Hi, we want to build a tracked dumper for contractors who move soil and rock over ground where a wheeled truck sinks: pipelines, flood banks, peat. It runs on rubber tracks, carries 7.5 t and tips to the rear. One person drives it from a cab, or by radio from outside when the slope looks bad. If the radio signal drops, it has to stop by itself. Plan for 40 a year, at a middle price. We're a fabrication firm with cutting, folding, welding, machining and painting in house, and we can buy in castings, forgings, gears, mouldings, extrusions and heat treatment.

Numbers: 14 km/h on the flat, and a 25% haul ramp fully loaded. Mean ground pressure no more than 60 kPa loaded, and 300 mm of clearance between the tracks. We've told hauliers 12,450 kg empty. On the low loader it may be 6.6 m long, 3.3 m high, and 3.0 m wide with the mirrors off. The body should tip to at least 50° within 15 s, with its tail still half a metre off the ground so it doesn't dig into its own heap. Some customers will want a tailgate later, so leave a way to add one.

The cab has to meet ISO 3471 for rollover, and the way up to it ISO 2867. Electrics are 24 V, like everything else on site. Daily engine checks must be possible from the ground without tools. It'll live in mud, get hosed down, and be dragged out when it bogs: count on 300 kN on a single towing point.

The designer's answer:

## What the ground and the load ask

I design for 21.3 t laden: 7.5 t of load on an estimated 13.8 t machine (see the check). That is 209 kN.

- **Ramp.** At 25%, with 10% rolling resistance: 209 × (0.243 + 0.097) = 71 kN of pull.
- **Turning on the spot.** With friction of 0.5, 2.76 m of track on the ground and tracks 1.84 m apart, each track needs 0.5 × 209 × 2.76 / (4 × 1.84) = 39 kN, plus 10 kN of rolling: about 50 kN, one side forward and one back.
- **Bumps.** Eight wheel stations carry 26 kN each on average. I take 2.5 times that.
- **Volume.** 7.5 t of soil at 1.8 t/m³ is 4.2 m³. The body holds about 3.1 m³ struck; the rest is heap.

## Fitting it on a low loader

| Choice | Taken | Alternative | Why it loses |
|---|---|---|---|
| Cab and engine | side by side, ahead of the body | in line | 3.2 m body + 2.2 m engine housing + 1.8 m cab = 7.2 m, over the 6.6 m limit |
| Track width | 750 mm | 600 mm | 209 / (2 × 0.6 × 2.76) = 63 kPa, over 60 |
| Wheels | on rocking and sprung arms | fixed to the frame | on a hump, one station a side could carry 105 kN |
| Drive | one closed hydraulic loop per track | gearbox and steering brakes | cannot drive one track backward while the other goes forward |
| Tipping | two rams under the floor | telescopic ram at the front | must grow 2.2 m for 50°, from less than 0.8 m of height |

## Keeping the tracks on the ground

Each side has four twin wheels of 780 mm, 920 mm apart. The rear one sits on a tension arm, the middle two share a rocking beam (±8°), and the front one has an arm on a polyurethane spring.

The pivots carry the overhang. A beam sees 2 × 26 × 2.5 = 130 kN at the track's middle, 508 mm outside the middle of its outer bush. That is 66 kNm on a 150 mm trunnion, or 200 MPa, so it is quenched and tempered 42CrMo4. Each pivot housing stands in a bay between two bulkheads.

Full pull puts 2 × 61.4 = 123 kN on the rear hub. Through the arm's levers, 175 and 218 mm, the tension cylinder sees 99 kN, or 126 bar. Its accumulator is charged to 140 bar, so it yields only to stones and tooth jumps.

## Pull and speed at each sprocket

A 125 cm³ motor at 400 bar gives 796 Nm. Through 28 : 1, less losses, that is 19.5 kNm. Nineteen teeth of 105 mm pitch make a radius of 318 mm, so each track pulls 61 kN at peak. The lasting rating of 12 kNm gives 38 kN, or 76 kN for both: only 7% over what the ramp asks. Spot turns use the peak.

At 117 rpm the track runs 1.995 × 117 = 233 m/min, which is 14 km/h. The motors are variable, because at that speed a 90 cm³ pump cannot fill them at full displacement. The engine gives 186 kW. Spring-applied brakes sit in the final drives.

## Tipping without digging in

The hinge is 1,110 mm up. At 60° the tail's lower edge is still 690 mm above ground.

The load's moment is 73.6 kN × 1.10 m = 81 kNm, and the body brings it to about 104. Two rams of 100 mm bore give 157 kN each at 200 bar on a lever of 449 mm: 141 kNm. The lever is never shorter than that on the way up. They use 683 mm of stroke, 10.7 L together, so 13 s takes 50 L/min.

As a full load lifts, each ram pushes with 116 kN and pulls its hinge rearward with 92 kN. The rear cross tube is therefore 300 mm wide, with the hinge brackets straddling it.

## Cab, ladder and radio

Two gusseted portals of 100 × 100 × 6 tube stand on a floor ladder, with four M24 bolts through rubber mounts. Treads at 543 and 933 mm lead to a floor at 1,323 mm.

Two relays in series feed pumps, brakes, tipping and the engine's run line. A stop button, or a lost signal in radio use, drops them: the engine stops, the pumps centre and the brakes close. Throttles spread this over 3 s, and by radio the controller allows no more than 3.5 km/h.

## Making forty a year

At this volume, plate and tube need no tooling. Only the wheels repeat enough for it: 320 hubs and 640 treads a year.

| Pieces | Material | Process | What it asks of the shape |
|---|---|---|---|
| Frame, arms, brackets | S355 | laser, brake, saw, weld | flat blanks, simple folds |
| Trough, tail, liner | wear steel 450 HB, 8 mm; liner 6 mm | laser, brake, preheated welds | wide bends, 24 mm inside |
| Pivot housings, drive rings | S355 | turned or plasma-cut; bored after welding | 3 mm of stock |
| Trunnions, stub axles, pins | 42CrMo4 | turned, ground; trunnions and pins hardened | seams kept off hardened seats |
| Sprockets | 42CrMo4 | plasma, mill, harden | flat, 50 mm |
| Hubs | ductile iron | sand-cast, turned | cored bore |
| Wheel discs, rims, treads | S355, rubber | spun, rolled, moulded | round, constant wall |
| Bushes | phosphor bronze | turned | flange takes end thrust |
| Housing, cab skins | S235, 3 mm | laser, brake | bolted hatches |
| Hood | aluminium | laser, brake | light enough to lift |

Bought: tracks, engine, pumps, motors, final drives, cylinders, bearings, cooler, glass, seat and controls.

## Hoses, assembly and service

Drive hoses run over the front bulkheads; ram hoses loop to the valve between the ram feet. The harness runs through the bulkheads on the left.

Weld the frame, bore it, paint it, press in bushes. Fit arms, wheels and drives, then the power unit, tanks and cooler, the housing and the cab. Tracks go on with the tensioners drawn in. The body comes last, then the belly plates.

A hatch on hand knobs in the nose opens onto dipstick, oil filler and filters. A green lamp above it burns while the coolant covers a switch halfway up the header tank. One nipple on the nose greases all six pivots. A prop holds the empty body up.

## Check against the brief

| Target | Verdict |
|---|---|
| 7.5 t | met by volume: a 1 in 2 heap adds at least 1.5 m³ to the 3.1, against 4.2 needed; strength to be tested |
| 14 km/h | met by ratio, and rolling takes 21 × 3.9 = 82 kW of the engine's 186; to be tested |
| 25% ramp, loaded | not shown: 76 kN lasting against 71, on a guessed 10% rolling resistance and an estimated mass; softer ramps need the peak, and how long the drives can hold it must be worked out |
| 60 kPa mean, loaded | met: 209 / 4.14 m² = 50 kPa |
| 300 mm clearance | met: 365 under the arms |
| 12,450 kg empty | **missed**: estimated 13,460 kg dry, 13.8 t with fluids |
| 6.6 × 3.3 × 3.0 m | met: 5.95 × 2.99 × 2.81 m, right mirror arm and left mirror's head taken off |
| 50° in 15 s, tail 500 mm up | met: 60° in 13 s, 690 mm |
| Tailgate later | met: tapped holes at tail and rear ribs |
| ISO 3471 | to be tested: 70 × 1.38^1.2 = 103 kN asked (91 at 12,450 kg) from the side, estimated 140; energy, vertical and lengthwise loads are yet to be calculated |
| ISO 2867 | to be inspected: rises of 543, 390, 390 mm |
| Stop on lost signal | provided, throttled, and from 3.5 km/h too slow to tip the empty machine down the ramp; to be tested, empty down the ramp too |
| 24 V | met: two 12 V batteries in series |
| Daily checks, no tools | met: engine oil and filters at the nose hatch; the coolant filler is 2.15 m up, under the hood, so a lamp above that hatch shows the level once the main switch is on; topping up takes a step |
| 300 kN on one towing point | to be tested: the rear eyes stand in line with the frame sides, as at the front, and bend the bumper with 300 × 0.005 = 1.5 kNm; 218 mm off the middle it would be 53, and its outer fibres would yield. The frame side's end takes 300,000 / (15 × 120) = 167 MPa. The eyes are weaker: 300,000 / (2 × 32 × 25) = 188 MPa beside the hole, before its notch. They need wider rims, and their welds a sum, before the trial. The tail lamps sit further in, clear of the shackles |
| Mud and hosing down | to be tested: hubs and pivots have cassette seals, and the tracks windows that let mud out; the battery main switch and several outside parts, among them the stop button and the tail lamps, still need sealing grades |
| Middle price | not costed: I need quotes for the bought parts, and your target price |

Weak spots I won't leave as they are:

- **Nose-heavy when empty.** The centre of mass is about 600 mm behind the front wheel and 905 mm up, so it tips forward at about 0.66 g of braking, and down the ramp at only 0.40 g. Unthrottled, the drives could brake at 122 / 135 = 0.9 g. So pumps and motors take 3 s to settle, and the brakes close after that. From 14 km/h this is 3.9 / 3 = 1.3 m/s², or 0.13 g on average, and about 0.3 g at first, since the motors swing to full displacement meanwhile. It rolls up to 6 m. The dying engine may shorten the stop, which only a trial can show; if so, its run line must drop later than the pumps. By radio the speed itself is the safeguard: at 3.5 km/h all its motion could lift the centre of mass by 48 mm, and to go over down the ramp it must rise 62. A stiff track would press about three times the mean under its front end. Which masses can move rearward is an open question that I must settle before release.
- **Hinge seams.** I estimate a stress range of 230 MPa at the rail for each full load. For a weld of class 71 that is 2 million × (71/230)³ = 59,000 loads. It needs strain gauges on the first machine and regular inspection. A crack could drop a raised load, so the joint must outlast the machine, and that is **missed**. It must be reinforced, at some weight; halving the range gives about 8 × 59,000 = 470,000 loads. Still to be worked out are plates that lead the rams' pull from the rear cross tube into the frame sides, the class of their seams, and what they weigh.
- **Weight.** The frame and deck, at 3.3 t, are where I would look first. But the 1,350 kg too many are 41% of that, too much to cut there alone: may we give the hauliers a higher figure, 13.8 t plus the hinge reinforcement, once the first machine has been weighed?

## Not yet fit to tip

The model that follows doesn't have the hinge reinforcement, and that holds up its release, as does the open question of its balance. No machine is delivered before the towing and stopping trials either.

design.py (build123d, millimetres) builds the pieces and their assembly, and ends with product, the parts list, where each made piece names the folder of its shop programs. Its other words: bodies: what moves as one, the first standing still; joins: how the copies of a body hold; joints: a tree, each at 0 in the pose drawn; stops: copies that meet at the end of a range; loops: pins that close a linkage; couples: gears, screws, belts and cables; rolls: how it runs on the floor; springs: their two ends; cables: drawn only; order: each copy with the way it comes from, and how far; show: about six seconds of the product at work; along: threaded on before the wire is fixed; carries: the load of its use; yearly: how many are made in a year; spec: the ratings, loads, sizes and flows of such a product; drives: what moves each axis; tools: tool points with their payload. Part 1 of 7:

FILE: design.py
"""Rubber-tracked rear-tipping dumper, 7.5 t payload. x to the machine's right, y forward, z up."""
from functools import cache
from math import asin, atan2, cos, degrees, dist, hypot, pi, radians, sin, tan

from build123d import *


def polar(r, angle, centre=(0, 0)):
    return centre[0] + r * cos(radians(angle)), centre[1] + r * sin(radians(angle))


def bolt_circle(d, count, first=0):
    return [polar(d / 2, first + 360 * k / count) for k in range(count)]


def grid(xs, ys):
    return [(x, y) for x in xs for y in ys]


def both(value):
    return value, -value


SIDES = (1, -1)  # right, left
CLEAR = {4: 4.5, 6: 6.6, 8: 9, 10: 11, 12: 13.5, 16: 17.5, 20: 22, 24: 26}  # clearance holes, ISO 273
PITCH = {4: 0.7, 6: 1, 8: 1.25, 10: 1.5, 12: 1.75, 16: 2, 20: 2.5, 24: 3}
HEX = {8: (13, 5.3, 6.8), 10: (16, 6.4, 8.4), 12: (18, 7.5, 10.8), 16: (24, 10, 14.8), 20: (30, 12.5, 18), 24: (36, 15, 21.5)}  # flats, head, nut
WELD_PLAY = 0.2  # round a piece that is welded into a cut hole
PANEL_HOLE, STEM_FLATS = 22.5, 20  # for the M22 stem of a panel unit; those that a hand works have two flats

# Track: steel-cord rubber belt with straight cross ribs
TRACK_X, TRACK_W, LINKS = 920, 750, 100
BAND, RIB_H, RIB_ROOT, RIB_TIP = 40, 45, 52, 36
HORN_X, HORN_W, HORN_H, WINDOW_W, WINDOW_L = 35, 40, 70, 60, 50  # guide horns, and the windows through which the sprocket's teeth push the mud out
WHEEL_R, WHEEL_PITCH, REAR_WHEEL_Y = 390, 920, 40
HUB_Z = RIB_H + BAND + WHEEL_R
WHEELS_Y = [REAR_WHEEL_Y + k * WHEEL_PITCH for k in range(4)]
SPROCKET_Y, SPROCKET_R = 4130, 295
SPROCKET_Z = HUB_Z + WHEEL_R - SPROCKET_R
# Each side stands on three pivots: the idler's tension arm, a rocking beam for both middle wheels, and a sprung arm for the front one
PIVOT_RISE, IDLER_LEAD, ARM_L = 175, 70, WHEEL_PITCH / 2  # from a pivot to its hubs
PIVOTS_Y, PIVOT_Z = [WHEELS_Y[0] + IDLER_LEAD, WHEELS_Y[1] + ARM_L, WHEELS_Y[3] - ARM_L], HUB_Z + PIVOT_RISE

# Lower frame
FRAME_X, FRAME_T, FRAME_REAR, FRAME_FRONT, FRAME_LOW, FRAME_TOP = 464, 15, -480, 4600, 410, 920
FRAME_IN = FRAME_X - FRAME_T
RAIL, RAIL_X = (80, 100, 8), 432  # body rails 864 apart, as on a truck chassis
RAIL_Z, RAIL_TOP, RAIL_IN = FRAME_TOP + RAIL[1] / 2, FRAME_TOP + RAIL[1], RAIL_X - RAIL[0] / 2
CROSS_TUBE, CAP_T = (160, 100, 10), 6
HINGE_Y, HINGE_Z, HINGE_D = -330, 1110, 60
RUNNER_X, RUNNER_GAP, RUNNER_T = 245, 140, 20
RUNNER_PLATES = (RUNNER_X - RUNNER_GAP / 2 - RUNNER_T, RUNNER_X + RUNNER_GAP / 2)
HINGE_BOSS_D, HINGE_SEAT, HINGE_BOSS_L, HINGE_BUSH_L, HINGE_FLANGE, BRACKET_T = 110, 70, 130, 55, 4, 20
HINGE_BRACKET_R, SADDLE_W, SADDLE_PLAY = 78, 25, 1  # the hinge brackets straddle the rear cross tube, with play for its rolling tolerance
# Inside of the frame
REAR_TUBE, HINGE_SETBACK = (300, 100, 10), 70  # it reaches forward under the body, to spread the rams' pull along the rails
CROSS_TUBES_Y = (HINGE_Y + HINGE_SETBACK, 1250, 2080)
NOSE = [(4380, FRAME_LOW), (FRAME_FRONT, 640), (FRAME_FRONT, FRAME_TOP)]
NOSE_T, NOSE_BEND, BELLY_T, STRIP_W, STRIP_T, STRIP_REAR, STRIP_FRONT = 15, 30, 6, 100, 20, -40, 4340
BELLY_L = (STRIP_FRONT - STRIP_REAR) / 3
BELLY_BOLTS = grid(both(FRAME_IN - STRIP_W / 2), (50, BELLY_L / 2, BELLY_L - 50))
STRIP_TOP = FRAME_LOW + BELLY_T + STRIP_T
BULKHEAD_T, BULKHEAD_TOP, BAY, BAY_FLOOR_T = 12, 860, 270, 10  # each pair of pivots stands in a bay between two bulkheads
SPRING_SPAN = 200  # between the two lugs that hold a spring's upper seat; a bulkhead backs each
BULKHEADS_Y = [*(y + a for y in PIVOTS_Y for a in (-BAY / 2 - BULKHEAD_T, BAY / 2)), *(WHEELS_Y[3] + a - BULKHEAD_T / 2 for a in both(SPRING_SPAN / 2))]
WAY_X, WAY_Z, WAY_D = 370, 790, 100  # holes for hoses and harness
HOUSING_D, HOUSING_SEAT, HOUSING_X, HOUSING_L, WEB_X, WEB_T = 210, 170, 106, 370, 150, 15
PIVOT_SEAL, MOUTH_L, GREASE_X = (170, 190, 15), 21, HOUSING_X + HOUSING_L / 2  # each mouth of a housing holds a bush's flange and a seal
SEAT_L, SEAT_STOCK, WELD_STOCK = 90, 0.3, 3  # once the frame is welded, the boring mill takes 3 off its seats and faces; the bushes' seats are then ground
GREASE_BLOCK_AT, GREASE_BOLTS = (134, BULKHEAD_TOP + 10), grid(both(50), [0])  # on the nose, in reach from the ground
RAM_FOOT, RAM_PIN_D, RAM_EYE_W = (1185, 510), 50, 60  # the rams' thrust meets the floor of the middle bay
PIN_BOSS_D, PIN_BOSS_L = 75, RUNNER_T + (RUNNER_GAP - RAM_EYE_W) / 2 - 1
BUSH_TIGHT, BUSH_CLOSES = 0.09, 0.08  # a bush is so much over its seat, and its bore closes by so much as it goes in
KEEPER_T, KEEPER_BITE, KEEPER_SPAN, KEEPER_EDGE, KEEPER_PLAY = 8, 9, 70, 24, 0.3  # axle holders after DIN 15058
BUFFER_D, BUFFER_H, BUFFER_STUD, SHELF_T, GUSSET_H = 75, 25, 18, 20, 230
DRIVE_TUBE_D, DRIVE_TUBE_T, DRIVE_X, DRIVE_RING_D, DRIVE_SPIGOT, MOTOR_HOLE = 324, 15, 700, 500, 280, 270
DRIVE_BLANK_T, DRIVE_FLANGE_T = 30, 30
DRIVE_RING_T = DRIVE_BLANK_T - WELD_STOCK
DRIVE_BOLTS = bolt_circle(444, 16, 11.25)  # a socket reaches them past the drive's hub
PORT_X, PORT_RISE, BRAKE_LINE_X, BRAKE_LINE_Z = 405, 32, 300, SPROCKET_Z + 118  # where hoses reach a drive
PAD_L, PAD_W, PAD_T, PAD_BOLTS = 120, 160, 20, grid(both(45), [0])
# Body prop: it stands behind the cab, is worked from beside the machine, and leans back into a cup under the left runner
PROP_X, PROP_PIVOT, PROP_L, PROP_LEAN, PROP_HEEL, PROP_D, PROP_WALL, PROP_BALL = -262, (2395, 1240), 940, 45, 35, 60.3, 6, 60
PROP_SHAFT_D, PROP_HOLE, PROP_LUG_T, PROP_GAP, PROP_CUP, PROP_CUP_L = 24, 24.5, 12, 62, (100, 100, 6), 55
LEVER_L, LEVER_W, LEVER_T, PROP_STOP_W, PLUNGER_R, PLUNGER_D, PLUNGER_STROKE = 300, 44, 10, 20, 100, 8, 12

# Tail of the frame; the drum is its rear cross member, and nothing is fitted inside it
DRUM_D, DRUM_T, DRUM_Y, DRUM_Z, DRUM_END_D, DRUM_END_T, DRUM_BAND_X, DRUM_BAND_W = 360, 12, -300, 665, 380, 20, 345, 40
DRUM_BAND_T = 6
DRUM_BAND_D = DRUM_D + 2 * DRUM_BAND_T + WELD_PLAY
DRUM_L, DRUM_BOLTS = 2 * (FRAME_IN - DRUM_END_T) - 1, bolt_circle(260, 8, 22.5)
BUMPER, BUMPER_Z = (80, 120), 470  # solid, for a pull of 300 kN on one tow eye
BUMPER_BACK = FRAME_REAR - BUMPER[0]
HITCH_W, HITCH_H, HITCH_T, HITCH_Z = 245, 115, 25, 490
TOW_T, TAIL_LAMP_X, TAIL_LAMP_D, LAMP_THREAD = 25, 250, 95, 18  # the eyes stand in line with the frame sides, and the lamps clear of their shackles

# Deck under cab and housing
DECK_REAR, DECK_FRONT, DECK_X, DECK_T = 2430, 4655, 1280, 12
RISER, DECK_TUBE, SILL, SILL_CAP_T = (80, 60, 6), (150, 100, 8), (60, 60, 5), 3  # the deck tubes take the cab's rollover load
DECK_TUBES_Y = (DECK_REAR + DECK_TUBE[0] / 2, 3150, 4200, DECK_FRONT - DECK_TUBE[0] / 2)
DECK_LOW = RAIL_TOP + RISER[1]
DECK_TUBE_Z, DECK_Z = DECK_LOW + DECK_TUBE[1] / 2, DECK_LOW + DECK_TUBE[1] + DECK_T
SILL_MID = DECK_Z - DECK_T - SILL[1] / 2

# Twin road wheels
WHEEL_GAP, WHEEL_W, TREAD, RIM_T, DISC_T = 170, 210, 25, 12, 12
RIM_D = 2 * (WHEEL_R - TREAD)
PILOT_D, DISH, DISH_R, DISH_BEND = 170, 190, (165, 310), 30
WHEEL_STUDS = bolt_circle(245, 8)
# Hubs on taper rollers 32017 and 32014; z runs outward from the wheels' seat
SEAT_X = TRACK_X - DISC_T
HUB_BACK, HUB_NOSE, HUB_FLANGE_D, HUB_FLANGE_T, HUB_NOSE_D, STUD_HOLE = -120, 110, 290, 24, 156, 20.5
INNER_BEARING, OUTER_BEARING, SEAL = (85, 130, 29, 22), (70, 110, 25, 19), (110, 140, 15)  # bore, outside, width, cup
INNER_SHOULDER, OUTER_SHOULDER, AXLE_THREAD, AXLE_PITCH, AXLE_NUT_T, AXLE_END = -66, 55, 65, 2, 12, 97
CONE_PLAY, TAB_T, TAB_W, KEYWAY_R = 0.03, 1.5, 8, 27.5  # both cones stand still, so they slide on; keyway for a tab washer MB 13
AXLE_FILLET, SPACER_T = 8, 10  # a spacer bridges the radius at the journal's root, and is the inner cone's shoulder
CAP_SCREWS, CAP_THREAD, HUB_CAP_T, HUB_CAP_SPIGOT = bolt_circle(134, 4, 45), 18, 10, 11
STUD_L, WHEEL_NUT_H = 80, 27
# Arms and beams, sized for 2.5 times the laden weight, and for twice a track's pull on the idler
ROCK, SWING, SLACKEN, TIGHTEN = 8, 4, 30, 10  # degrees: the beam and the sprung arm each way, the tension arm forward and back
BEAM_X, CHEEK_T, BEAM_GAP, BEAM_BORE, BEAM_FLANGE_T, LEDGE = 480, 20, 90, 166, 16, 8
BEAM_MID, BEAM_OUT = BEAM_X + CHEEK_T + BEAM_GAP / 2, BEAM_X + 2 * CHEEK_T + BEAM_GAP
BEAM_TOP, BEAM_LOW = -PIVOT_RISE + BEAM_BORE / 2 + BEAM_FLANGE_T, -PIVOT_RISE - BEAM_BORE / 2 - BEAM_FLANGE_T  # from the pivot
BEAM_END, FLANGE_END, BEAM_EYE, ARM_TAIL, ARM_HEEL = ARM_L + 100, ARM_L + 45, 125, -285, -130
SLEEVE_D, SLEEVE_L, SHANK_D, SHANK_TIGHT, AXLE_HEAD_D, AXLE_HEAD_T = 160, 200, 120, 0.09, 136, 6  # the stub axles are pressed in from behind
TRUNNION_D, TRUNNION_SHANK, PIVOT_BUSH_L, PIVOT_FLANGE, END_CAP_T, END_PLAY, GROOVE_W, GROOVE_DEPTH = 150, 140, 85, 5, 20, 0.3, 8, 1.5
# A trunnion is welded through the whole thickness of both cheeks, in grooves that are turned on it. At the inner cheek, where it is bent most, the seam lies on a raised rim:
# 65 MPa on the idler at rated drive, 92 at recoil. The outer seam carries 390 kN at 44 MPa.
TRUNNION_RIM, RIM_GROOVE, STUB_GROOVE, ROOT_FACE, JOURNAL_FILLET, COLLAR_FILLET, SHANK_FILLET = 190, 7, 14, 3, 3, 2.5, 5
TRUNNION_END, END_CAP_BOLTS, END_CAP_THREAD = HOUSING_X + MOUTH_L - PIVOT_FLANGE - END_PLAY, bolt_circle(100, 4, 45), 30
# The buffers of beam and sprung arm, as (y, z) of their faces. At the steel stop behind them the track is still 65 under the body's ribs.
BUFFERS = [(y + a, PIVOT_Z + BEAM_TOP / cos(radians(angle)) + (arm + BUFFER_D / 2) * tan(radians(angle)))
           for y, arm, angle in ((PIVOTS_Y[1], 440, ROCK), (PIVOTS_Y[2], 225, SWING)) for a in both(arm)]
SPRING_D, SPRING_BORE, SPRING_L, SPRING_FREE = 125, 27, 190, 240  # as fitted it puts 40 kN on the front wheel
SPRING_Z = PIVOT_Z + BEAM_TOP + LEDGE + SHELF_T
# The spring goes in free, with the arm hanging on its buffer. Its upper seat then lies 18 over the lugs, where both bolts already hold by 32; they draw it down with 14 kN, and let it off again.
SPRING_LUG, SPRING_LUG_L, SPRING_LUG_MITRE, SPRING_LUG_THREAD = (120, 40), 115, 30, 55
SPRING_SEAT_T, SPRING_SEAT_L, SEAT_DRAW_BOLTS = 30, SPRING_SPAN + 70, grid([0], both(SPRING_SPAN / 2))
ARM_PIN, ANCHOR, ANCHOR_TUBE, ANCHOR_D, ANCHOR_WASHER_T = (85, -205), (740, 560), (114.3, 7), 100, 10  # the tension cylinder's pins: from the pivot, and on the frame
ARM_BOSS_L, TENSION_PORT, TENSION_WAY = CHEEK_T + (BEAM_GAP - RAM_EYE_W) / 2 - 1, (80, 110), (615, 615)
ACCUMULATOR_D, ACCUMULATOR_L, ACCUMULATOR_NECK, ACCUMULATOR_UP = 130, 250, 15, 129  # 2 litres of gas; it lies along the top of the tension cylinder
# Track drive: final drive 28 : 1, z runs outward from its motor face
TEETH, TOOTH_H, TOOTH_ROOT, TOOTH_TIP, SPROCKET_T, SPROCKET_PILOT, RATIO = 19, 30, 44, 26, 50, 300, 28
MUD_RELIEF = 26  # a notch between each two teeth lets the mud out from under the track's cores
SPROCKET_BOLTS, MOTOR_BOLTS = bolt_circle(350, 16), grid(both(80.8), both(80.8))  # the motor's face is SAE D
SPROCKET_HOLD = bolt_circle(460, 4)  # holes that hold it on the mill
SPROCKET_SEAT, MOTOR_PILOT, MOTOR_FLANGE, MOTOR_L = TRACK_X - SPROCKET_T / 2 - DRIVE_X, 152.4, 25, 340

# Body: sizes of its inner faces
FLOOR_Z, FLOOR_X, WALL_X, RIM_Z, BODY_T, BODY_BEND = 1230, 1005, 1185, 1690, 8, 24
CHINE_Z = FLOOR_Z + WALL_X - FLOOR_X
BODY_REAR, KNEE_Y, BODY_FRONT, TAIL_RISE, TAIL_TIP = -945, 60, 2260, 14, 30
TAIL_Z = FLOOR_Z + (KNEE_Y - BODY_REAR) * tan(radians(TAIL_RISE))
UNDER_Z, WALL_OUT, BEVEL_OUT = FLOOR_Z - BODY_T, WALL_X + BODY_T, BODY_T * tan(radians(22.5))
TOP_RAIL, LIP_T, LIP_Z, LIP_X, EAR_Z = (80, 80, 6), 10, 1360, 1175, 1745
LIP_Y, BODY_X = BODY_REAR - 2, WALL_OUT + TOP_RAIL[0]
HINGE_EYE_D, EYE_GROOVE = 80, (6, 8)  # welded into the runners to carry the hinge pins, with a groove on each side that takes the seam flush
RUNNER_LOW, RUNNER_TAIL, RUNNER_OUT, FOOT_T, FOOT_L = 1050, -820, RUNNER_X + RUNNER_GAP / 2 + RUNNER_T, 10, 700
RIB_W, RIB_T, FRONT_RIB_Y, FRONT_RIB_Z, REAR_RIB_Z, POST_Z = 240, 6, 1540, 1095, 1175, 1350
TIE_T, TIE_H, HOOK_T, HOOK_Y = 10, 130, 12, 550
OUTRIGGERS_Y, TIES_Y = (700, 1120, 2120), (-430, KNEE_Y + RIB_W - TIE_T, 1120, FRONT_RIB_Y, 2120)
BOARD_T, BOARD_KNEE, BOARD_KNEE_X, VISOR_L, VISOR_RISE, VISOR_X, LINER_Z = 6, 2325, 1140, 810, 34.5, 1100, 1800
GUSSET_W, VISOR_RIB_H, VISOR_RIB_T, VISOR_BAR = 130, 60, 8, (60, 40, 4)
VISOR_BAR_L, POST_L = 2 * VISOR_X - 40, BOARD_KNEE - 60 - UNDER_Z
VISOR_BARS, POSTS_X, KNEE_RIB_T, KNEE_RIB_LAP = (280, 530, VISOR_L - VISOR_BAR[0] / 2 - 5), (RUNNER_X, 850), 12, 200  # behind the headboard
BLANK_W, BLANK_L, BLANK_T, BLANK_X, BLANK_BOLTS, BLANKS_Z = 60, 140, 4, 1229, grid([0], both(40)), (1672, 1490)  # on the tail's ears and the rear ribs
# Tip cylinders, bore 100, rod 60
TIP, RAM_TOP, RAM_BORE, RAM_ROD, RAM_D, RAM_STROKE, RAM_PISTON, RAM_BASE, RAM_GLAND = 60, (380, 1130), 100, 60, 120, 700, 50, 85, 65
RAM_SHUT, RAM_SPARE = dist(RAM_FOOT, RAM_TOP), 13  # the spare stroke lets the body settle on its pads
PIN_L, ARM_PIN_L, PIN_HEAD = RUNNER_GAP + 2 * RUNNER_T + 30, BEAM_OUT - BEAM_X + 30, 25

# Power unit: 6.7 litre six, splitter gearbox and four pumps; places on the deck
ENGINE_X, ENGINE_Y, MOUNT_H, FOOT_DROP, FOOT_PLATE = 200, 3130, 62, 190, 20
CRANK_Z = DECK_Z + MOUNT_H + FOOT_DROP
ENGINE_FEET, MOUNT_BOLTS = grid(both(290), (200, 900)), grid([0], both(70))
BELL_PILOT, BELL_BOLTS = 409.6, bolt_circle(428.6, 12, 15)  # SAE 3
GEARBOX_L, PUMP_X, PUMP_L, GEAR_PUMP_L = 170, 165, 290, 130
PUMP_PILOT, PUMP_BOLTS = 127, grid(both(57.25), both(57.25))  # SAE C
GEAR_PUMP_PILOT, GEAR_PUMP_BOLTS = 101.6, grid(both(73), [0])  # SAE B
STAND_H, STAND_L, STAND_W, STAND_T, STAND_HOLE, STAND_WAY = 530, 240, 70, 6, 35, 110
STANDS = [(-110, 2620, -1), (520, 2620, 1), (740, 4000, -1), (1020, 4000, 1)]  # web's x, middle y, side that the flanges point to
STAND_BOLTS = [(x + s * STAND_HOLE, y + a) for x, y, s in STANDS for a in both(STAND_L / 2 - 40)]
STAND_TOP, SILENCER_D, AIR_CLEANER_D = DECK_Z + STAND_H, 320, 280
BRACE_LAP, BRACE_CLEAR, BRACE_BAR = 16, 25, 40  # a cross brace is welded to each pair of stands, clear of their folds
STACK_WALL, STACK_FLANGE_T = 2, 8
STACK_X, STACK_Z, STACK_D, STACK_L, STACK_MITRE, STACK_BOLTS = -60, 2180, 101.6, 220, 35, bolt_circle(140, 4, 45)
COOLER_X, COOLER_Y, COOLER_W, COOLER_H, COOLER_T, FAN_D = 1085, 3390, 880, 910, 150, 700
# The cooling pack hangs on four rubber bushes between two stays. A baffle frame with a foam strip seals it to the housing's side, so all of the fan's air passes the louvres and vents.
COOLER_Z, COOLER_RAIL, COOLER_HANGS, COOLER_THREAD, COOLER_SEAL_W, COOLER_SEAL_T, BAFFLE = DECK_Z + 20, 25, grid([COOLER_T / 2], (60, 770)), 22, 25, 16, (30, 30, 2)
STAY_T, STAY_HOLE, STAY_BASE, STAY_FOOT_T, STAY_FOOT_W, STAY_LEDGE, BUSH_FLANGE, BUSH_WASHER = 8, 32, (-205, 180), 10, 62, 6, 8, 3
STAY_Y, STAY_BOLTS = COOLER_W / 2 + BUSH_FLANGE, grid((-180, -40, 165), [28])  # its inner face from the pack's middle; bolts from that face
COOLER_BOLTS = [(x, s * (STAY_Y - y)) for s in SIDES for x, y in STAY_BOLTS]
SHROUD_X, GUARD_X, GUARD_WIRE, GUARD_GAP, GUARD_BOLTS = -130, -138, 3, 10, bolt_circle(742, 4, 45)  # ISO 3457 allows gaps of 12 so near the blades
# The coolant's header tank rises over the pack's top, so that its filler is the circuit's highest point, under the hood
TOP_TANK_X, TOP_TANK_Y, TOP_TANK_H, TOP_TANK_RISE, TOP_TANK_CAP_D, TOP_TANK_CAP_H = (-180, 15), (-120, 200), 100, 13, 60, 18
COOLANT_SWITCH = (TOP_TANK_X[0] - 30, 60, COOLER_H + TOP_TANK_RISE - TOP_TANK_H / 2)  # the outer end of the tank's level switch
TANK_T, TANK_BEND, TANK_BASE_T, TANK_EAR, TANK_PAD_T, TANK_PAD_BOLTS = 5, 10, 6, 35, 12, bolt_circle(130, 4, 45)
FILLER_X, UNIT_X, FUEL_UNIT_Y, OIL_UNIT_Y = 100, 130, 240, 108  # from a tank's left end, right end and back
FUEL_TANK, FUEL_TANK_AT = (780, 480, 530), (-1260, 2475)
OIL_TANK, OIL_TANK_AT = (440, 380, 640), (780, 2510)
DRAIN_AT, DIP_D, DIP_WALL, DIP_BEND, COCK_L, LEVEL_AT = (100, 320), 48.3, 2.6, 80, 125, (190, 430)
UREA_TANK, UREA_AT, STRAP_T, STRAP_W, STRAP_FOOT = (180, 440, 480), (-350, 2725), 5, 50, 45
UREA_STRAP_X, UREA_CAP_X, UREA_HEAD_Y = UREA_AT[0] - 35, 38, 160
STRAP_PAD_L, STRAP_PAD_T, STRAP_GAP = 340, 20, 13  # each strap squeezes a foam pad by a third onto what it holds
BATTERY, BATTERIES_AT = (175, 278, 190), (940, 4310)  # two of size L3, side by side
CONTACTOR_AT, CONTACTOR_BOLTS = (620, 4400), grid([0], both(55))
VALVE_Y, VALVE_Z, VALVE_BOLTS = BULKHEADS_Y[2], 680, grid(both(70), both(135))  # between the rams' feet
ALARM_Z = VALVE_Z + VALVE_BOLTS[0][1]  # the bulkheads are alike, so it takes the first one's upper holes
HARNESS_HOLE, HEATER_HOLE, HARNESS_D, HEATER_D = (-450, 3420), (-950, 3488), 120, 20
TURBO_X, TURBO_Z, COMPRESSOR_Y, CLEANER_X = 280, STAND_TOP + AIR_CLEANER_D / 2 + 20 - CRANK_Z, 730, (650, 1160)
MANIFOLD_D, JACKET_T = 80, 10  # an insulating jacket keeps the exhaust manifold's heat off the intake elbow
# The engine breathes from outside, through the nose; a clamped rubber elbow leads the clean air to the compressor
INTAKE_D, ELBOW_BORE, ELBOW_WALL, ELBOW_R, ELBOW_LAP, SPIGOT_L, HOSE_CLAMP_W = 100, 99.4, 6, 100, 40, 50, 12
ELBOW_LEGS = CLEANER_X[0] - SPIGOT_L + ELBOW_LAP - ENGINE_X - TURBO_X, STANDS[2][1] - ENGINE_Y - COMPRESSOR_Y + ELBOW_LAP
RAW_AIR_AT, RAW_AIR_D, PRE_CLEANER_L, RAW_AIR_SPIGOT, RAW_AIR_BOLTS = (990, 1795), 120, 200, 40, grid(both(90), [0])

# Engine housing, drawn in (y, z)
SKIN_T, SKIN_BEND, HOUSING_LEFT, FOOT_TAB, FOOT_TAB_T = 3, 6, -215, 90, 6
HOUSING_LOW, ROOF_Z, NOSE_Y = DECK_Z + FOOT_TAB_T, 2165, 4490
HOOD_REAR, HOOD_FRONT, HOOD_OFF, HOOD_EDGE, HOOD_BAR_T = 2725, 3865, 25, 24, 10
HOUSING_BACK = [(DECK_REAR, HOUSING_LOW), (DECK_REAR, ROOF_Z - 35), (DECK_REAR + 70, ROOF_Z), (HOOD_REAR + 60, ROOF_Z)]
HOUSING_NOSE = [(HOOD_FRONT - 60, ROOF_Z), (3930, ROOF_Z), (NOSE_Y, 1885), (NOSE_Y, 1600), (DECK_FRONT - 5, HOUSING_LOW)]
HOUSING_W = DECK_X - HOUSING_LEFT - 2 * SKIN_T
NOSE_LEAN = degrees(atan2(HOUSING_NOSE[4][0] - NOSE_Y, HOUSING_NOSE[3][1] - HOUSING_LOW))
FOOT_REACH = 28  # every foot's bolt is reached through the hood's opening, a hatch or the corner vent
HOUSING_FEET = [*grid([DECK_X - FOOT_REACH], (2870, 4060)), *grid([HOUSING_LEFT + FOOT_REACH], (2850, 3650))]
NOSE_FOOT_Y = HOUSING_NOSE[4][0] - SKIN_T / cos(radians(NOSE_LEAN))
NOSE_FOOT_BOLTS = grid((-100, 1100), [NOSE_FOOT_Y - FOOT_REACH])
HOOD_SIDE = [(HOOD_REAR, ROOF_Z - 20), (2625, 1915), (3840, 1556), (4440, 1658), (4440, 1797), (HOOD_FRONT, ROOF_Z - 20)]
HOOD_X = DECK_X + HOOD_OFF
VENTS, VENT_Y, VENT_PITCH, VENT_W, VENT_TOP, VENT_LOW, VENT_STEP, VENT_SLANT = 4, 2990, 228, 80, 2105, 1865, 62, 0.2
LOUVRE_Y, LOUVRE_PITCH, LOUVRE_W, LOUVRE_LOW, LOUVRE_TOP = 3060, 187, 105, 1255, 1790
CORNER_COVER = [(4380, 1228), (4640, 1228), (4470, 1640), (3990, 1560)]
CORNER_SCREWS, HOOD_KNOB, KNOB_L = [(4420, 1270), (4570, 1270), (4400, 1530)], (3780, 1690), 16
# The hood lifts on two counterbalance hinges
HOOD_AXIS, HOOD_OPEN, HOOD_HINGES_X, HOOD_RIB, LEAF_T = (HOOD_REAR - 20, ROOF_Z + 26), 55, (130, 690), (40, 40, 3), 5
CARTRIDGE_D, CARTRIDGES_W = 48, 170  # a hinge's two spring cartridges, and the width over them
LEAF_SCREWS, HOOD_BOLTS = grid([0], (-165, -40)), grid([0], (105, 185))  # from a hinge's axis
CROSS_RIB_X, CROSS_RIB_Y = (HOUSING_LEFT + 10, DECK_X - 10), HOOD_AXIS[0] + HOOD_BOLTS[0][1]
HOOD_RIB_Y = (CROSS_RIB_Y + HOOD_RIB[0] / 2, HOOD_FRONT - 70)
LOCK_AT, STOP_AT, COOLANT_LAMP_AT, FUEL_WAY, FUEL_WAY_D = (2770, 1610), (850, 1750), (480, 1800), (2900, 1840), 70
# Service hatches: the opening's x from, x to, and its ends along the housing's top and front
FILTER_HATCH, BATTERY_HATCH, HATCH_LAP, HATCH_EAR = (830, 1190, 30, 205), (545, 1155, 55, 400), 18, 40
ENGINE_HATCH_SHIFT = -705
ENGINE_HATCH = (BATTERY_HATCH[0] + ENGINE_HATCH_SHIFT, BATTERY_HATCH[1] + ENGINE_HATCH_SHIFT, *BATTERY_HATCH[2:])
WELD_NUT_HOLE, WELD_NUT_H, WELD_NUT_PILOT = 10.5, 5.6, 0.9
MIRROR_TUBE, MIRROR_BEND, MIRROR_X, MIRROR_ROOT, MIRROR_ARM_Z, MIRROR_STAY_Z, MIRROR_TOP = 25, 60, 1715, 1130, 1790, 1735, 2370
MIRROR_WALL, LINK_T, MIRROR_FOOT_T, MIRROR_BOLTS = 2.5, 4, 6, grid((MIRROR_ROOT + 25, MIRROR_ROOT + 105), (MIRROR_STAY_Z - 35, MIRROR_ARM_Z + 35))
MIRROR_Y, MIRROR_Z, ROUND_MIRROR_Z = NOSE_Y + MIRROR_FOOT_T + MIRROR_TUBE / 2, 2215, 1950

# Cab; x is taken from its middle
CAB_X, CAB_HALF, CAB_REAR, CAB_TOP, CAB_BROW, ROOF_EDGE, ROOF_FRONT = -760, 510, 3030, 2867, 4250, 85, 4340
RAIL_TUBE, RAIL_WALL, RAIL_BEND, ROOF_RAIL_Z, ROOF_RAIL_X, ROOF_RAIL_REAR, GRAB_Y, GRAB_Z = 33.7, 2.6, 80, 2945, 470, 3200, 2720, (1900, 2745)
ROOF_RAIL_FRONT, BEACON_AT = 4290, (-440, 3100)
POST, FLOOR_TUBE, CAB_GUSSET, CAB_GUSSET_T, CAB_FLOOR_T, PILLAR_WAY, CAB_IN = (100, 100, 6), (120, 80, 8), 100, 8, 8, 16, CAB_HALF - SKIN_T
CAB_TUBE, HOOP_BEND, RAKE, DASH_Z, MID_PILLAR_Y, GLASS_T, GLASS_LAP = (60, 60, 4), 180, 63, 1800, 3650, 6, 20
# Each mount's M24 bolt runs through a deck tube to a catch washer, so the cab stays on if the rubber tears.
CAB_MOUNTS, CAB_MOUNT_H, CAB_MOUNT_HOLE, MOUNT_SLEEVE, MOUNT_PAD_T, REBOUND_T, CATCH_D, CATCH_T = grid(both(420), DECK_TUBES_Y[1:3]), 18, 40, 34, 25, 12, 80, 15
CAB_LOW = DECK_Z + CAB_MOUNT_H + MOUNT_PAD_T
CAB_FLOOR, TUBE_X, POST_X, FLOOR_RAIL_X = CAB_LOW + FLOOR_TUBE[1] + CAB_FLOOR_T, *(CAB_IN - tube[0] / 2 for tube in (CAB_TUBE, POST, FLOOR_TUBE))
HOOP_Z, REAR_PILLAR_Y = CAB_TOP - CAB_TUBE[1] / 2, CAB_REAR + SKIN_T + POST[1] / 2
DASH_Y = CAB_BROW + (HOOP_Z - DASH_Z) / tan(radians(RAKE))
CAB_FRONT = DASH_Y + CAB_TUBE[1] / 2
PILLAR_L, CAB_BEAM_L, PORTAL_BEAM_L, TOP_TIE_L = CAB_TOP - CAB_FLOOR, 2 * TUBE_X - CAB_TUBE[0], 2 * POST_X - POST[0], MID_PILLAR_Y - REAR_PILLAR_Y - POST[1]
FLOOR_RAIL_L, FLOOR_TUBE_L = CAB_FRONT - CAB_REAR - SKIN_T, 2 * FLOOR_RAIL_X - FLOOR_TUBE[0]
FLOOR_TUBES_Y = (CAB_REAR + SKIN_T + FLOOR_TUBE[0] / 2, MID_PILLAR_Y, CAB_FRONT - FLOOR_TUBE[0] / 2)
DOOR_FRAME_T, RAIL_POST_T = 12, 8
# The ladder faces the door, just ahead of the track, with a rail for each hand, to ISO 2867. Its top step reaches back over the track, and the way in past the entry rail is 600 wide.
STEP_T, STEP_W, TOP_STEP_W, STEP_L, STEP_RISE, STEP_Y, STEP_X = 8, 240, 160, 150, 390, 4565, CAB_X - CAB_HALF
HANGER_L, ENTRY_AT, ENTRY_W, ENTRY_H, ENTRY_FOOT_T = STEP_Y + STEP_W + 2 * STEP_T - DECK_FRONT, (-445, 3985), 230, 550, 10
ENTRY_BOLTS, DOOR_RAIL_Z, DOOR_RAIL_OUT = grid(both(35), both(ENTRY_W / 2 + 45)), (1370, 1750), 150
SILL_Z, LINTEL_Z, DOOR_T, DOOR_GAP, DOOR_HINGE, DOOR_HINGES_Z, HOLDER_AT = 1950, 2690, 4, 2, (-CAB_HALF - 14, MID_PILLAR_Y + 20), (1550, 2450), (3170, 1500)
HOLDER_D, HOLDER_H, DOOR_OPEN, DOOR_LAP, DOOR_SEAL_W, DOOR_SEAL_T = 70, 60, 175.4, 30, 20, 3  # the shut door squeezes its seal by a third
# Two slam latches: one on the door keeps it shut; one on the wall catches its hook when it lies open on its buffer, and is let go from inside the cab
LATCH_AT, CATCH_AT, LATCH_PAN, LATCH_PLAY, LATCH_SCREWS = (DASH_Y - 138, 1700), (3300, 1860), (80, 60, 18), 1, grid(both(45), both(52))
LATCH_FLANGE, LATCH_CASE, BOLT_W, BOLT_Z, BOLT_TIP, BOLT_BITE, BOLT_STROKE = (120, 130, 5), (100, 70, 37), 30, (11, 31), 79, 15, 18
STRIKER_T, DOOR_HOOK_T = 8, 15
SEAT_AT, SEAT_BOLTS = (-60, 3800), grid(both(160), (-235, 200))
CONSOLE_X, CONSOLE_Y, CONSOLE_W, CONSOLE_L, CONSOLE_H = 330, 3750, 160, 620, 590
CONTROLS_Y, KEY_Y, HEATER_CONTROL_Y = (3870, 4080, 4290), 3960, 3795  # stop button, joystick, display; key switch; heater control
CONSOLE_BOLTS = grid((CONSOLE_X + x for x in both(CONSOLE_W / 2 + 25)), (CONSOLE_Y + 40, CONSOLE_Y + CONSOLE_L - 40))
CLIMATE_AT, CONTROLLER_AT, RECEIVER_AT, WASHER_AT, ANTENNA_AT = (-190, 3268), (170, 3240), (50, 3460), (310, 4560), (0, 3900)
BOX_BOLTS = [*((x + u, y) for (x, y), span in ((CLIMATE_AT, 300), (CONTROLLER_AT, 240), (RECEIVER_AT, 120)) for u in both(span / 2)), *((WASHER_AT[0], WASHER_AT[1] + v) for v in both(75))]
HEAD_LAMPS, HORN_AT, WIPER_UP, WIPER_SWEEP, WIPER_BOSS, WIPER_BOLTS = grid(both(330), [1600]), (0, 1600), 30, 70, (57, 71), grid(both(55), [0])
INLET_AT, INLET_BOLTS, DUCT_D, HAMMER_Z = (CLIMATE_AT[0], 1850), grid(both(95), [0]), 50, 2150
# The fuse board lies in a sealed box on the right wall, in reach from the seat
FUSE_BOX_AT, FUSE_BOX, FUSE_BOX_BASE, FUSE_BOX_BOLTS, LID_T, LID_SCREWS = (4550, 1690), (260, 220, 55), 8, grid(both(145), both(80)), 6, grid(both(120), both(100))
BOARD_SIZE, BOARD_STANDOFF, BOARD_HOLES, LAMINATE, BOARD_CORNER = (200, 130), 12, grid(both(92), both(57)) + grid([0], both(46)), 1.6, 3
BOARD_PLUGS = {"climate": (-80, 1), "head lamps": (-64, 1), "tail lamps": (-48, 1), "controller": (-19, 1), "receiver": (24, 1), "cab stop": (54, 1), "engine run": (76, 1),
               "key": (-64, -1), "monitor": (-25, -1), "outer stop": (25, -1), "supply": (62, -1)}  # x, and lower or upper edge
PLUG_Z, TWIN_PLUGS, PLUG_CABLES = FUSE_BOX_BASE + BOARD_STANDOFF + 6, ("head lamps", "tail lamps"), {"controller": 10, "supply": 12, "key": 8, "monitor": 8}  # the other cables are 6
# The cables that pass the cab's floor, in rows of five, and their diameters
FLOOR_WAYS = {"fuel": 6, "urea": 6, "valve": 8, "body switch": 5, "alarm": 5, "right pump": 8, "left pump": 8, "oil level": 5, "right pickup": 6, "left pickup": 6,
              "right motor": 6, "left motor": 6, "engine": 8, "camera": 5, "right lamp": 6, "left lamp": 6, "outer stop": 6, "engine run": 6, "supply": 12}
SLOT_PITCH = 16
SLOTS = {name: (SLOT_PITCH * (k % 5 - 2), SLOT_PITCH * (k // 5 - 1.5)) for k, name in enumerate(FLOOR_WAYS)}


# ---------------------------------------------------------------- shapes that many pieces share
BOTTOM = (Align.CENTER, Align.CENTER, Align.MIN)


def corners(x0, x1, y0, y1):
    return [(x0, y0), (x1, y0), (x1, y1), (x0, y1)]


def mirrored(half):
    """A whole outline from its right half."""
    return [*half, *((-p[0], *p[1:]) for p in reversed(half))]


def outline(points):
    """A face through corners (x, y), or (x, y, radius) where the corner is rounded."""
    area = sum(a[0] * b[1] - a[1] * b[0] for a, b in zip(points, [*points[1:], points[0]]))
    with BuildSketch() as sketch:
        Polygon(*(p[:2] for p in points[::1 if area > 0 else -1]), align=None)
        for x, y, radius in (p for p in points if len(p) == 3):
            fillet(sketch.vertices().sort_by_distance((x, y, 0))[0], radius)
    return sketch.sketch


def keyed_hole(x, y):
    """The hole for a panel unit whose stem has two flats; they face along X."""
    with BuildSketch() as sketch:
        with Locations((x, y)):
            Circle(PANEL_HOLE / 2)
            Rectangle(STEM_FLATS + 0.2, 2 * PANEL_HOLE, mode=Mode.INTERSECT)
    return sketch.sketch


def opening(window):
    return window if isinstance(window, Sketch) else outline(window)


def plate(points, t, *holes, windows=()):
    """A flat piece on XY. holes: (diameter, centres); windows: further outlines, or sketches."""
    with BuildPart() as part:
        with BuildSketch():
            add(outline(points))
            for window in windows:
                add(opening(window), mode=Mode.SUBTRACT)
            for d, centres in holes:
                with Locations(*centres):
                    Circle(d / 2, mode=Mode.SUBTRACT)
        extrude(amount=t)
    return part.part


def disc(d, t, *holes):
    with BuildPart() as part:
        with BuildSketch():
            Circle(d / 2)
            for size, centres in holes:
                with Locations(*centres):
                    Circle(size / 2, mode=Mode.SUBTRACT)
        extrude(amount=t)
    return part.part


def rounded(x0, x1, y0, y1, r):
    return [(*p, r) for p in corners(x0, x1, y0, y1)]


def eye(centre, r, a, b):
    """Outline corners for a round end about centre, reached from a and left toward b, anticlockwise."""
    turn = lambda p, way: degrees(atan2(p[1] - centre[1], p[0] - centre[0])) + way * (90 - degrees(asin(r / dist(p, centre))))
    first, last = turn(a, 1), turn(b, -1)
    sweep = (last - first) % 360
    return [(*polar(r / cos(radians(sweep / 4)), first + sweep * k / 4, centre), r - 0.5) for k in (1, 3)]


def wrapped(circles):
    """Outline corners for a band drawn tight round circles (x, y, r), which are listed anticlockwise."""
    facing = [degrees(atan2(b[1] - a[1], b[0] - a[0]) + asin((a[2] - b[2]) / dist(a[:2], b[:2]))) - 90 for a, b in zip(circles[-1:] + circles, circles)]
    sweeps = [(after - before) % 360 for before, after in zip(facing, facing[1:] + facing[:1])]
    return [(*polar(r / cos(radians(sweep / 2)), first + sweep / 2, (x, y)), r) for (x, y, r), first, sweep in zip(circles, facing, sweeps)]


def turned(profile):
    """A round piece about Z from its half section (r, z)."""
    with BuildPart() as part:
        with BuildSketch(Plane.XZ):
            add(outline(profile))
        revolve(axis=Axis.Z)
    return part.part


def sleeve(d, bore, length, c=1):
    """The half section of a ring with all four edges chamfered."""
    r, b = d / 2, bore / 2
    return [(b + c, 0), (r - c, 0), (r, c), (r, length - c), (r - c, length), (b + c, length), (b, length - c), (b, c)]


def hollow_section(size, length, *holes):
    """Rectangular tube to EN 10219 along Z. holes: (diameter, side as a direction, [(across, along)]), through that wall."""
    w, h, wall = size
    with BuildPart() as part:
        with BuildSketch():
            RectangleRounded(w, h, 2 * wall)
            RectangleRounded(w - 2 * wall, h - 2 * wall, wall, mode=Mode.SUBTRACT)
        extrude(amount=length)
        for d, (nx, ny), spots in holes:
            with Locations(*(Plane((nx * w / 2 + abs(ny) * u, ny * h / 2 + abs(nx) * u, z), z_dir=(nx, ny, 0)) for u, z in spots)):
                Hole(d / 2, wall + 1)
    return part.part


def shell(d, t, width):
    """A strip rolled about Z, with 1 mm left for its weld."""
    with BuildPart() as part:
        with BuildSketch():
            Circle(d / 2)
            Circle(d / 2 - t, mode=Mode.SUBTRACT)
            Rectangle(d, 1, align=(Align.MIN, Align.CENTER), mode=Mode.SUBTRACT)
        extrude(amount=width)
    return part.part


def bent_section(points, t, radius):
    """The section of a folded sheet: one face runs through points, the metal lies to the right of it; radius is the inner one."""
    spots = [Vector(p) for p in points]
    ways = [(b - a).normalized() for a, b in zip(spots, spots[1:])]
    rights = [Vector(w.Y, -w.X) for w in ways]
    other = [spots[0] + rights[0] * t, *(p + (a + b) * (t / (1 + a.dot(b))) for p, a, b in zip(spots[1:], rights, rights[1:])), spots[-1] + rights[-1] * t]
    lefts = [a.cross(b).Z > 0 for a, b in zip(ways, ways[1:])]
    face = lambda line, inner: [tuple(line[0])[:2], *((p.X, p.Y, radius + t * (left != inner)) for p, left in zip(line[1:], lefts)), tuple(line[-1])[:2]]
    return outline(face(spots, True) + face(other, False)[::-1])


def folded(points, t, radius, length, *holes, windows=()):
    """A folded sheet that runs along Z. holes: (diameter, leg, [(distance from the leg's start, z)]); windows: (leg, an outline in the same terms)."""
    ways = [(Vector(b) - Vector(a)).normalized() for a, b in zip(points, points[1:])]
    legs = [Plane(Vector(a), way, (way.Y, -way.X, 0)) for a, way in zip(points, ways)]
    with BuildPart() as part:
        extrude(bent_section(points, t, radius), amount=length, dir=(0, 0, 1))
        for d, k, spots in holes:
            with Locations(*(Plane(legs[k].from_local_coords(spot), z_dir=-legs[k].z_dir) for spot in spots)):
                Hole(d / 2, t + 0.1)
        for k, window in windows:
            with BuildSketch(legs[k]):
                add(opening(window))
            extrude(amount=t + 0.1, mode=Mode.SUBTRACT)
    return part.part


def block(x0, x1, y0, y1, z0, z1, r=0, mode=Mode.ADD):
    """Adds a block to the part in hand; r rounds its upright edges."""
    extrude(Pos(0, 0, z0) * outline(rounded(x0, x1, y0, y1, r) if r else corners(x0, x1, y0, y1)), amount=z1 - z0, dir=(0, 0, 1), mode=mode)


def rod(d, start, end, mode=Mode.ADD):
    """Adds a cylinder from start to end to the part in hand."""
    add(Solid.make_cylinder(d / 2, dist(start, end), Plane(start, z_dir=Vector(end) - Vector(start))), mode=mode)


def bore(d, spots, z0, z1):
    """Cuts holes along Z into the part in hand."""
    with Locations(*((x, y, min(z0, z1)) for x, y in spots)):
        Cylinder(d / 2, abs(z1 - z0), align=BOTTOM, mode=Mode.SUBTRACT)


# ---------------------------------------------------------------- standard parts
# Screws from M10 up are of class 10.9. Every screw in a tapped hole or weld nut goes in with medium threadlocker.
def hexagon(flats, height, both_ends=False):
    r, c = flats / 2 / cos(pi / 6), flats * 0.062
    with BuildPart() as part:
        with BuildSketch():
            RegularPolygon(r, 6)
        extrude(amount=height)
        low = [(flats / 2 - 0.1, 0), (r + 0.1, c)] if both_ends else [(r + 0.1, 0)]
        add(turned([(0, 0), *low, (r + 0.1, height - c), (flats / 2 - 0.1, height), (0, height)]), mode=Mode.INTERSECT)
    return part.part


@cache
def make_bolt(d, length):
    """ISO 4017."""
    with BuildPart() as part:
        add(hexagon(*HEX[d][:2]))
        rod(d, (0, 0, 0), (0, 0, -length))
    return part.part


@cache
def make_cap_screw(d, length):
    """ISO 4762."""
    with BuildPart() as part:
        Cylinder({4: 7, 6: 10, 8: 13, 10: 16}.get(d, 1.5 * d) / 2, d, align=BOTTOM)
        rod(d, (0, 0, 0), (0, 0, -length))
        with BuildSketch(Plane.XY.offset(d)):
            RegularPolygon(0.4 * d, 6, major_radius=False)
        extrude(amount=-0.55 * d, mode=Mode.SUBTRACT)
    return part.part


def make_lock_nut(d):
    """ISO 7040."""
    flats, _, height = HEX[d]
    with BuildPart() as part:
        add(hexagon(flats, height, both_ends=True))
        with Locations((0, 0, height)):
            Cone(0.47 * flats, 0.4 * flats, 0.3 * d, align=BOTTOM)
        Hole(d / 2)
    return part.part


def make_line_fitting():
    """Push-in, M8, for a grease line of 6."""
    return turned([(0, -6), (4, -6), (4, 0), (6, 0), (6, 14), (5, 16), (0, 16)])


def make_grease_nipple():
    """DIN 71412 A, M8."""
    return turned([(0, -6), (4, -6), (4, 0), (5, 0), (5, 4), (2.5, 5), (2.5, 7), (3.3, 8.5), (2, 11), (0, 11)])


# ---------------------------------------------------------------- frame
def make_frame_side():
    return plate([(FRAME_REAR, FRAME_LOW), NOSE[0], (*NOSE[1], NOSE_BEND), NOSE[2], (FRAME_REAR, FRAME_TOP)], FRAME_T,
                 (HOUSING_D + WELD_PLAY, [(y, PIVOT_Z) for y in PIVOTS_Y]),
                 (MOTOR_HOLE, [(SPROCKET_Y, SPROCKET_Z)]), (ANCHOR_D + WELD_PLAY, [ANCHOR]), (60, [TENSION_WAY]),
                 (CLEAR[16], [(DRUM_Y + y, DRUM_Z + z) for y, z in DRUM_BOLTS]))


def make_frame_rail():
    return hollow_section(RAIL, FRAME_FRONT - FRAME_REAR)


def make_riser():
    return hollow_section(RISER, FRAME_FRONT - DECK_REAR)


def tube_cap(size, t):
    w, h, wall = size
    return plate(rounded(3 - w / 2, w / 2 - 3, 3 - h / 2, h / 2 - 3, 2 * wall - 3), t, (8, [(0, 0)]))


def make_rail_cap():
    return tube_cap(RAIL, CAP_T)


def make_riser_cap():
    return tube_cap(RISER, CAP_T)


def make_rear_cross_tube():
    return hollow_section(REAR_TUBE, 2 * RAIL_IN, (8, (0, 1), [(-HINGE_SETBACK, RAIL_IN + x) for x in both(40)]))


def make_cross_tube():
    return hollow_section(CROSS_TUBE, 2 * RAIL_IN)


def make_rest_tube():
    """Carries the pads that the body lies on, and its switch."""
    return hollow_section(CROSS_TUBE, 2 * RAIL_IN, (8, (0, 1), [*((y, RAIL_IN + s * RUNNER_X + x) for s in SIDES for x, y in PAD_BOLTS), *grid([TIES_Y[-1] - CROSS_TUBES_Y[2]], (RAIL_IN - 40, RAIL_IN + 40))]))


def make_nose_plate():
    spot = lambda x, z: (GREASE_BLOCK_AT[1] + z - NOSE[1][1], FRAME_X + GREASE_BLOCK_AT[0] + x)
    return folded(NOSE, NOSE_T, NOSE_BEND, 2 * FRAME_X, (60, 1, [spot(0, 0)]), (8, 1, [spot(*p) for p in GREASE_BOLTS]))


def make_belly_strip():
    return plate(corners(-STRIP_W / 2, STRIP_W / 2, 0, STRIP_FRONT - STRIP_REAR), STRIP_T,
                 (12, [(0, k * BELLY_L + y) for k in range(3) for x, y in BELLY_BOLTS if x > 0]))


def make_belly_plate():
    return plate(rounded(-FRAME_IN + 4, FRAME_IN - 4, 2, BELLY_L - 2, 10), BELLY_T, (CLEAR[12], BELLY_BOLTS), (40, [(0, BELLY_L / 2)]))

def make_bulkhead():
    return plate(corners(-FRAME_IN, FRAME_IN, STRIP_TOP, BULKHEAD_TOP), BULKHEAD_T, (WAY_D, grid(both(WAY_X), [WAY_Z])), (200, [(0, VALVE_Z)]),
                 (10, [(x, VALVE_Z + z) for x, z in VALVE_BOLTS]))


def make_drive_bulkhead():
    """Stands in line with the drive tubes' walls, and takes the moment of the track's pull across the frame."""
    return plate(corners(-FRAME_IN, FRAME_IN, STRIP_TOP, BULKHEAD_TOP), DRIVE_TUBE_T, (30, grid(both(BRAKE_LINE_X), [BRAKE_LINE_Z])),
                 windows=[rounded(x - 27, x + 27, SPROCKET_Z - PORT_RISE - 27, SPROCKET_Z + PORT_RISE + 27, 25) for x in both(PORT_X)])


def make_bay_floor():
    return plate(corners(-FRAME_IN, FRAME_IN, -BAY / 2, BAY / 2), BAY_FLOOR_T, (60, grid((0, *both(GREASE_X)), [0])))


def make_pivot_web():
    return plate(corners(-BAY / 2, BAY / 2, STRIP_TOP + BAY_FLOOR_T - PIVOT_Z, 150), WEB_T, (HOUSING_D + WELD_PLAY, [(0, 0)]))


HOUSING_LEAD = 1
HOUSING_MOUTH = [(PIVOT_SEAL[1] / 2 + HOUSING_LEAD, 0), (PIVOT_SEAL[1] / 2, HOUSING_LEAD), (PIVOT_SEAL[1] / 2, MOUTH_L), (HOUSING_SEAT / 2 + HOUSING_LEAD, MOUTH_L), (HOUSING_SEAT / 2, MOUTH_L + HOUSING_LEAD)]
HOUSING_EDGE = [(HOUSING_D / 2 - 1, 0), (HOUSING_D / 2, 1)]


def make_pivot_housing():
    half = [*HOUSING_EDGE[::-1], *HOUSING_MOUTH, *((HOUSING_SEAT / 2 - stock, MOUTH_L + SEAT_L) for stock in (0, SEAT_STOCK))]
    with BuildPart() as part:
        add(turned([*half, *((r, HOUSING_L - z) for r, z in reversed(half))]))
        rod(8, (0, HOUSING_D / 2, HOUSING_L / 2), (0, HOUSING_SEAT / 2 - 2, HOUSING_L / 2), Mode.SUBTRACT)  # grease line
    return part.part


def make_grease_block():
    """Its one nipple feeds all six pivots."""
    with BuildPart() as part:
        add(sensor(70, 70, 45, 2 * GREASE_BOLTS[0][0]))
        rod(8, (0, 0, 45), (0, 0, 58))
    return part.part


SHELF_REACH = BEAM_MID - FRAME_X


def make_buffer_shelf():
    """Once the buffer is squeezed by half, the cheek meets the shelf itself."""
    return plate([(0, -50), (SHELF_REACH + 40, -40, 15), (SHELF_REACH + 40, 40, 15), (0, 50)], SHELF_T, (12, [(SHELF_REACH, 0)]))


def make_buffer_gusset():
    return plate([(0, 0), (SHELF_REACH + 35, 0), (SHELF_REACH + 35, 25), (20, GUSSET_H), (0, GUSSET_H)], SHELF_T)


def make_spring_plate():
    """On the arm; a screw's head centres the spring on it."""
    half = (BEAM_OUT - BEAM_X) / 2
    return plate([(-SHELF_REACH, -half), (half, -half, 30), (half, half, 30), (-SHELF_REACH, half)], SHELF_T, (16, [(0, 0)]))


def make_spring_seat():
    """Bolted down onto its lugs; a screw's head centres the spring under it."""
    half = (BEAM_OUT - BEAM_X) / 2
    return plate(rounded(-half, half, -SPRING_SEAT_L / 2, SPRING_SEAT_L / 2, 30), SPRING_SEAT_T, (16, [(0, 0)]), (CLEAR[20], SEAT_DRAW_BOLTS))


SPRING_LUG_HOLE = SHELF_REACH - SPRING_LUG[0] / 2


def make_spring_lug():
    """Flat bar, mitred below; its long edge is welded to the frame."""
    w, t = SPRING_LUG
    rise = w / 2 * tan(radians(SPRING_LUG_MITRE))
    with BuildPart() as part:
        with BuildSketch(Plane.XZ):
            add(outline([(-w / 2, -rise), (w / 2, rise), (w / 2, SPRING_LUG_L), (-w / 2, SPRING_LUG_L)]))
        extrude(amount=t / 2, both=True)
        for d, depth in ((20, SPRING_LUG_THREAD), (20 - PITCH[20], SPRING_LUG_THREAD + 3 * PITCH[20])):
            bore(d, [(SPRING_LUG_HOLE, 0)], SPRING_LUG_L - depth, SPRING_LUG_L)
    return part.part


def make_anchor_tube():
    """Ties the anchors of both tension cylinders."""
    return turned(corners(ANCHOR_TUBE[0] / 2 - ANCHOR_TUBE[1], ANCHOR_TUBE[0] / 2, 0, 2 * FRAME_IN))


ANCHOR_BACK, ANCHOR_NECK, ANCHOR_END, ANCHOR_THREAD = FRAME_IN - 90, BEAM_MID - RAM_EYE_W / 2 - 1, BEAM_MID + RAM_EYE_W / 2 + 1, 30
ANCHOR_PROFILE = [(HINGE_D / 2 - 2, ANCHOR_END), (HINGE_D / 2 - 0.03, ANCHOR_END - 3), (HINGE_D / 2 - 0.03, ANCHOR_NECK), (38, ANCHOR_NECK), (ANCHOR_D / 2, FRAME_X + 14),
                  (ANCHOR_D / 2, ANCHOR_BACK + 2), (ANCHOR_D / 2 - 2, ANCHOR_BACK)]


def make_anchor_stud():
    with BuildPart() as part:
        add(turned([(0, ANCHOR_END), *ANCHOR_PROFILE, (0, ANCHOR_BACK)]))
        bore(16, [(0, 0)], ANCHOR_END - ANCHOR_THREAD, ANCHOR_END)
        bore(14, [(0, 0)], ANCHOR_END - ANCHOR_THREAD - 3 * PITCH[16], ANCHOR_END)
    return part.part


def make_anchor_washer():
    return disc(76, ANCHOR_WASHER_T, (CLEAR[16], [(0, 0)]))


def make_drive_tube():
    return shell(DRIVE_TUBE_D, DRIVE_TUBE_T, DRIVE_X - FRAME_X)


def make_drive_ring():
    """Takes the final drive's spigot of 280 and its 16 bolts."""
    return disc(DRIVE_RING_D, DRIVE_RING_T, (DRIVE_SPIGOT, [(0, 0)]), (20, DRIVE_BOLTS))


def keeper_bolts(pin_d, centre=(0, 0)):
    return [(centre[0] + y, centre[1] + pin_d / 2 - KEEPER_BITE + KEEPER_EDGE) for y in both(KEEPER_SPAN / 2)]


def make_ram_lug():
    face = BULKHEADS_Y[2] - RAM_FOOT[0]
    return plate([(face, STRIP_TOP - RAM_FOOT[1]), (face, 100), (-70, 70, 30), (-70, -70, 60)], RUNNER_T, (PIN_BOSS_D + WELD_PLAY, [(0, 0)]), (10, keeper_bolts(RAM_PIN_D)))


PIN_BOSS_PROFILE = sleeve(PIN_BOSS_D, RAM_PIN_D, PIN_BOSS_L)


def make_pin_boss():
    return turned(PIN_BOSS_PROFILE)


def make_hinge_bracket():
    """A saddle, welded to the top and both webs of the rear cross tube."""
    w, h, wall = REAR_TUBE
    foot, corner = RAIL_TOP - HINGE_Z, 2 * wall
    front, rear = (HINGE_SETBACK + y for y in both(w / 2 + SADDLE_PLAY))
    toe, ahead, behind = foot - h + corner, (front + SADDLE_W, foot + SADDLE_W), (rear - SADDLE_W, foot + SADDLE_W)
    return plate([(behind[0], toe, 10), (rear, toe), (rear, foot, corner), (front, foot, corner), (front, toe), (ahead[0], toe, 10),
                  (*ahead, corner), *eye((0, 0), HINGE_BRACKET_R, ahead, behind), (*behind, corner)], BRACKET_T, (HINGE_BOSS_D + WELD_PLAY, [(0, 0)]))


HINGE_BOSS_PROFILE = sleeve(HINGE_BOSS_D, HINGE_SEAT, HINGE_BOSS_L)


def make_hinge_boss():
    with BuildPart() as part:
        add(turned(HINGE_BOSS_PROFILE))
        rod(8, (-HINGE_BOSS_D / 2, 0, HINGE_BOSS_L / 2), (-HINGE_SEAT / 2 + 1, 0, HINGE_BOSS_L / 2), Mode.SUBTRACT)  # grease nipple
    return part.part


def flanged_bush(seat, bore_d, length, flange_d, flange, mouth=1):
    """The half section of a bush, as turned; it goes in toward -Z, up to its flange at z = 0."""
    r, b = (seat + BUSH_TIGHT) / 2, (bore_d + BUSH_CLOSES) / 2
    return [(b + 1, -length), (r - 1, -length), (r, -length + 2), (r, 0), (flange_d / 2, 0), (flange_d / 2, flange), (b + mouth, flange), (b, flange - mouth), (b, -length + 1)]


HINGE_BUSH_PROFILE = flanged_bush(HINGE_SEAT, HINGE_D, HINGE_BUSH_L, 95, HINGE_FLANGE)


def make_hinge_bush():
    return turned(HINGE_BUSH_PROFILE)


def make_bumper():
    """The lamps screw into it, and their leads pass through."""
    with BuildPart() as part:
        Box(*BUMPER, 2 * FRAME_X, align=BOTTOM)
        for x in both(TAIL_LAMP_X):
            for d, depth in ((16, LAMP_THREAD), (16 - PITCH[16], BUMPER[0])):
                rod(d, (-BUMPER[0] / 2, 0, FRAME_X + x), (depth - BUMPER[0] / 2, 0, FRAME_X + x), Mode.SUBTRACT)
    return part.part


def make_hitch_plate():
    return plate(rounded(-HITCH_W / 2, HITCH_W / 2, -HITCH_H / 2, HITCH_H / 2, 12), HITCH_T, (40, [(0, 0)]), (16, grid(both(85), [0])))


def make_tow_eye():
    centre, top, low = (-70, 0), (0, 55), (0, -55)
    return plate([top, *eye(centre, 62, top, low), low], TOW_T, (60, [centre]))
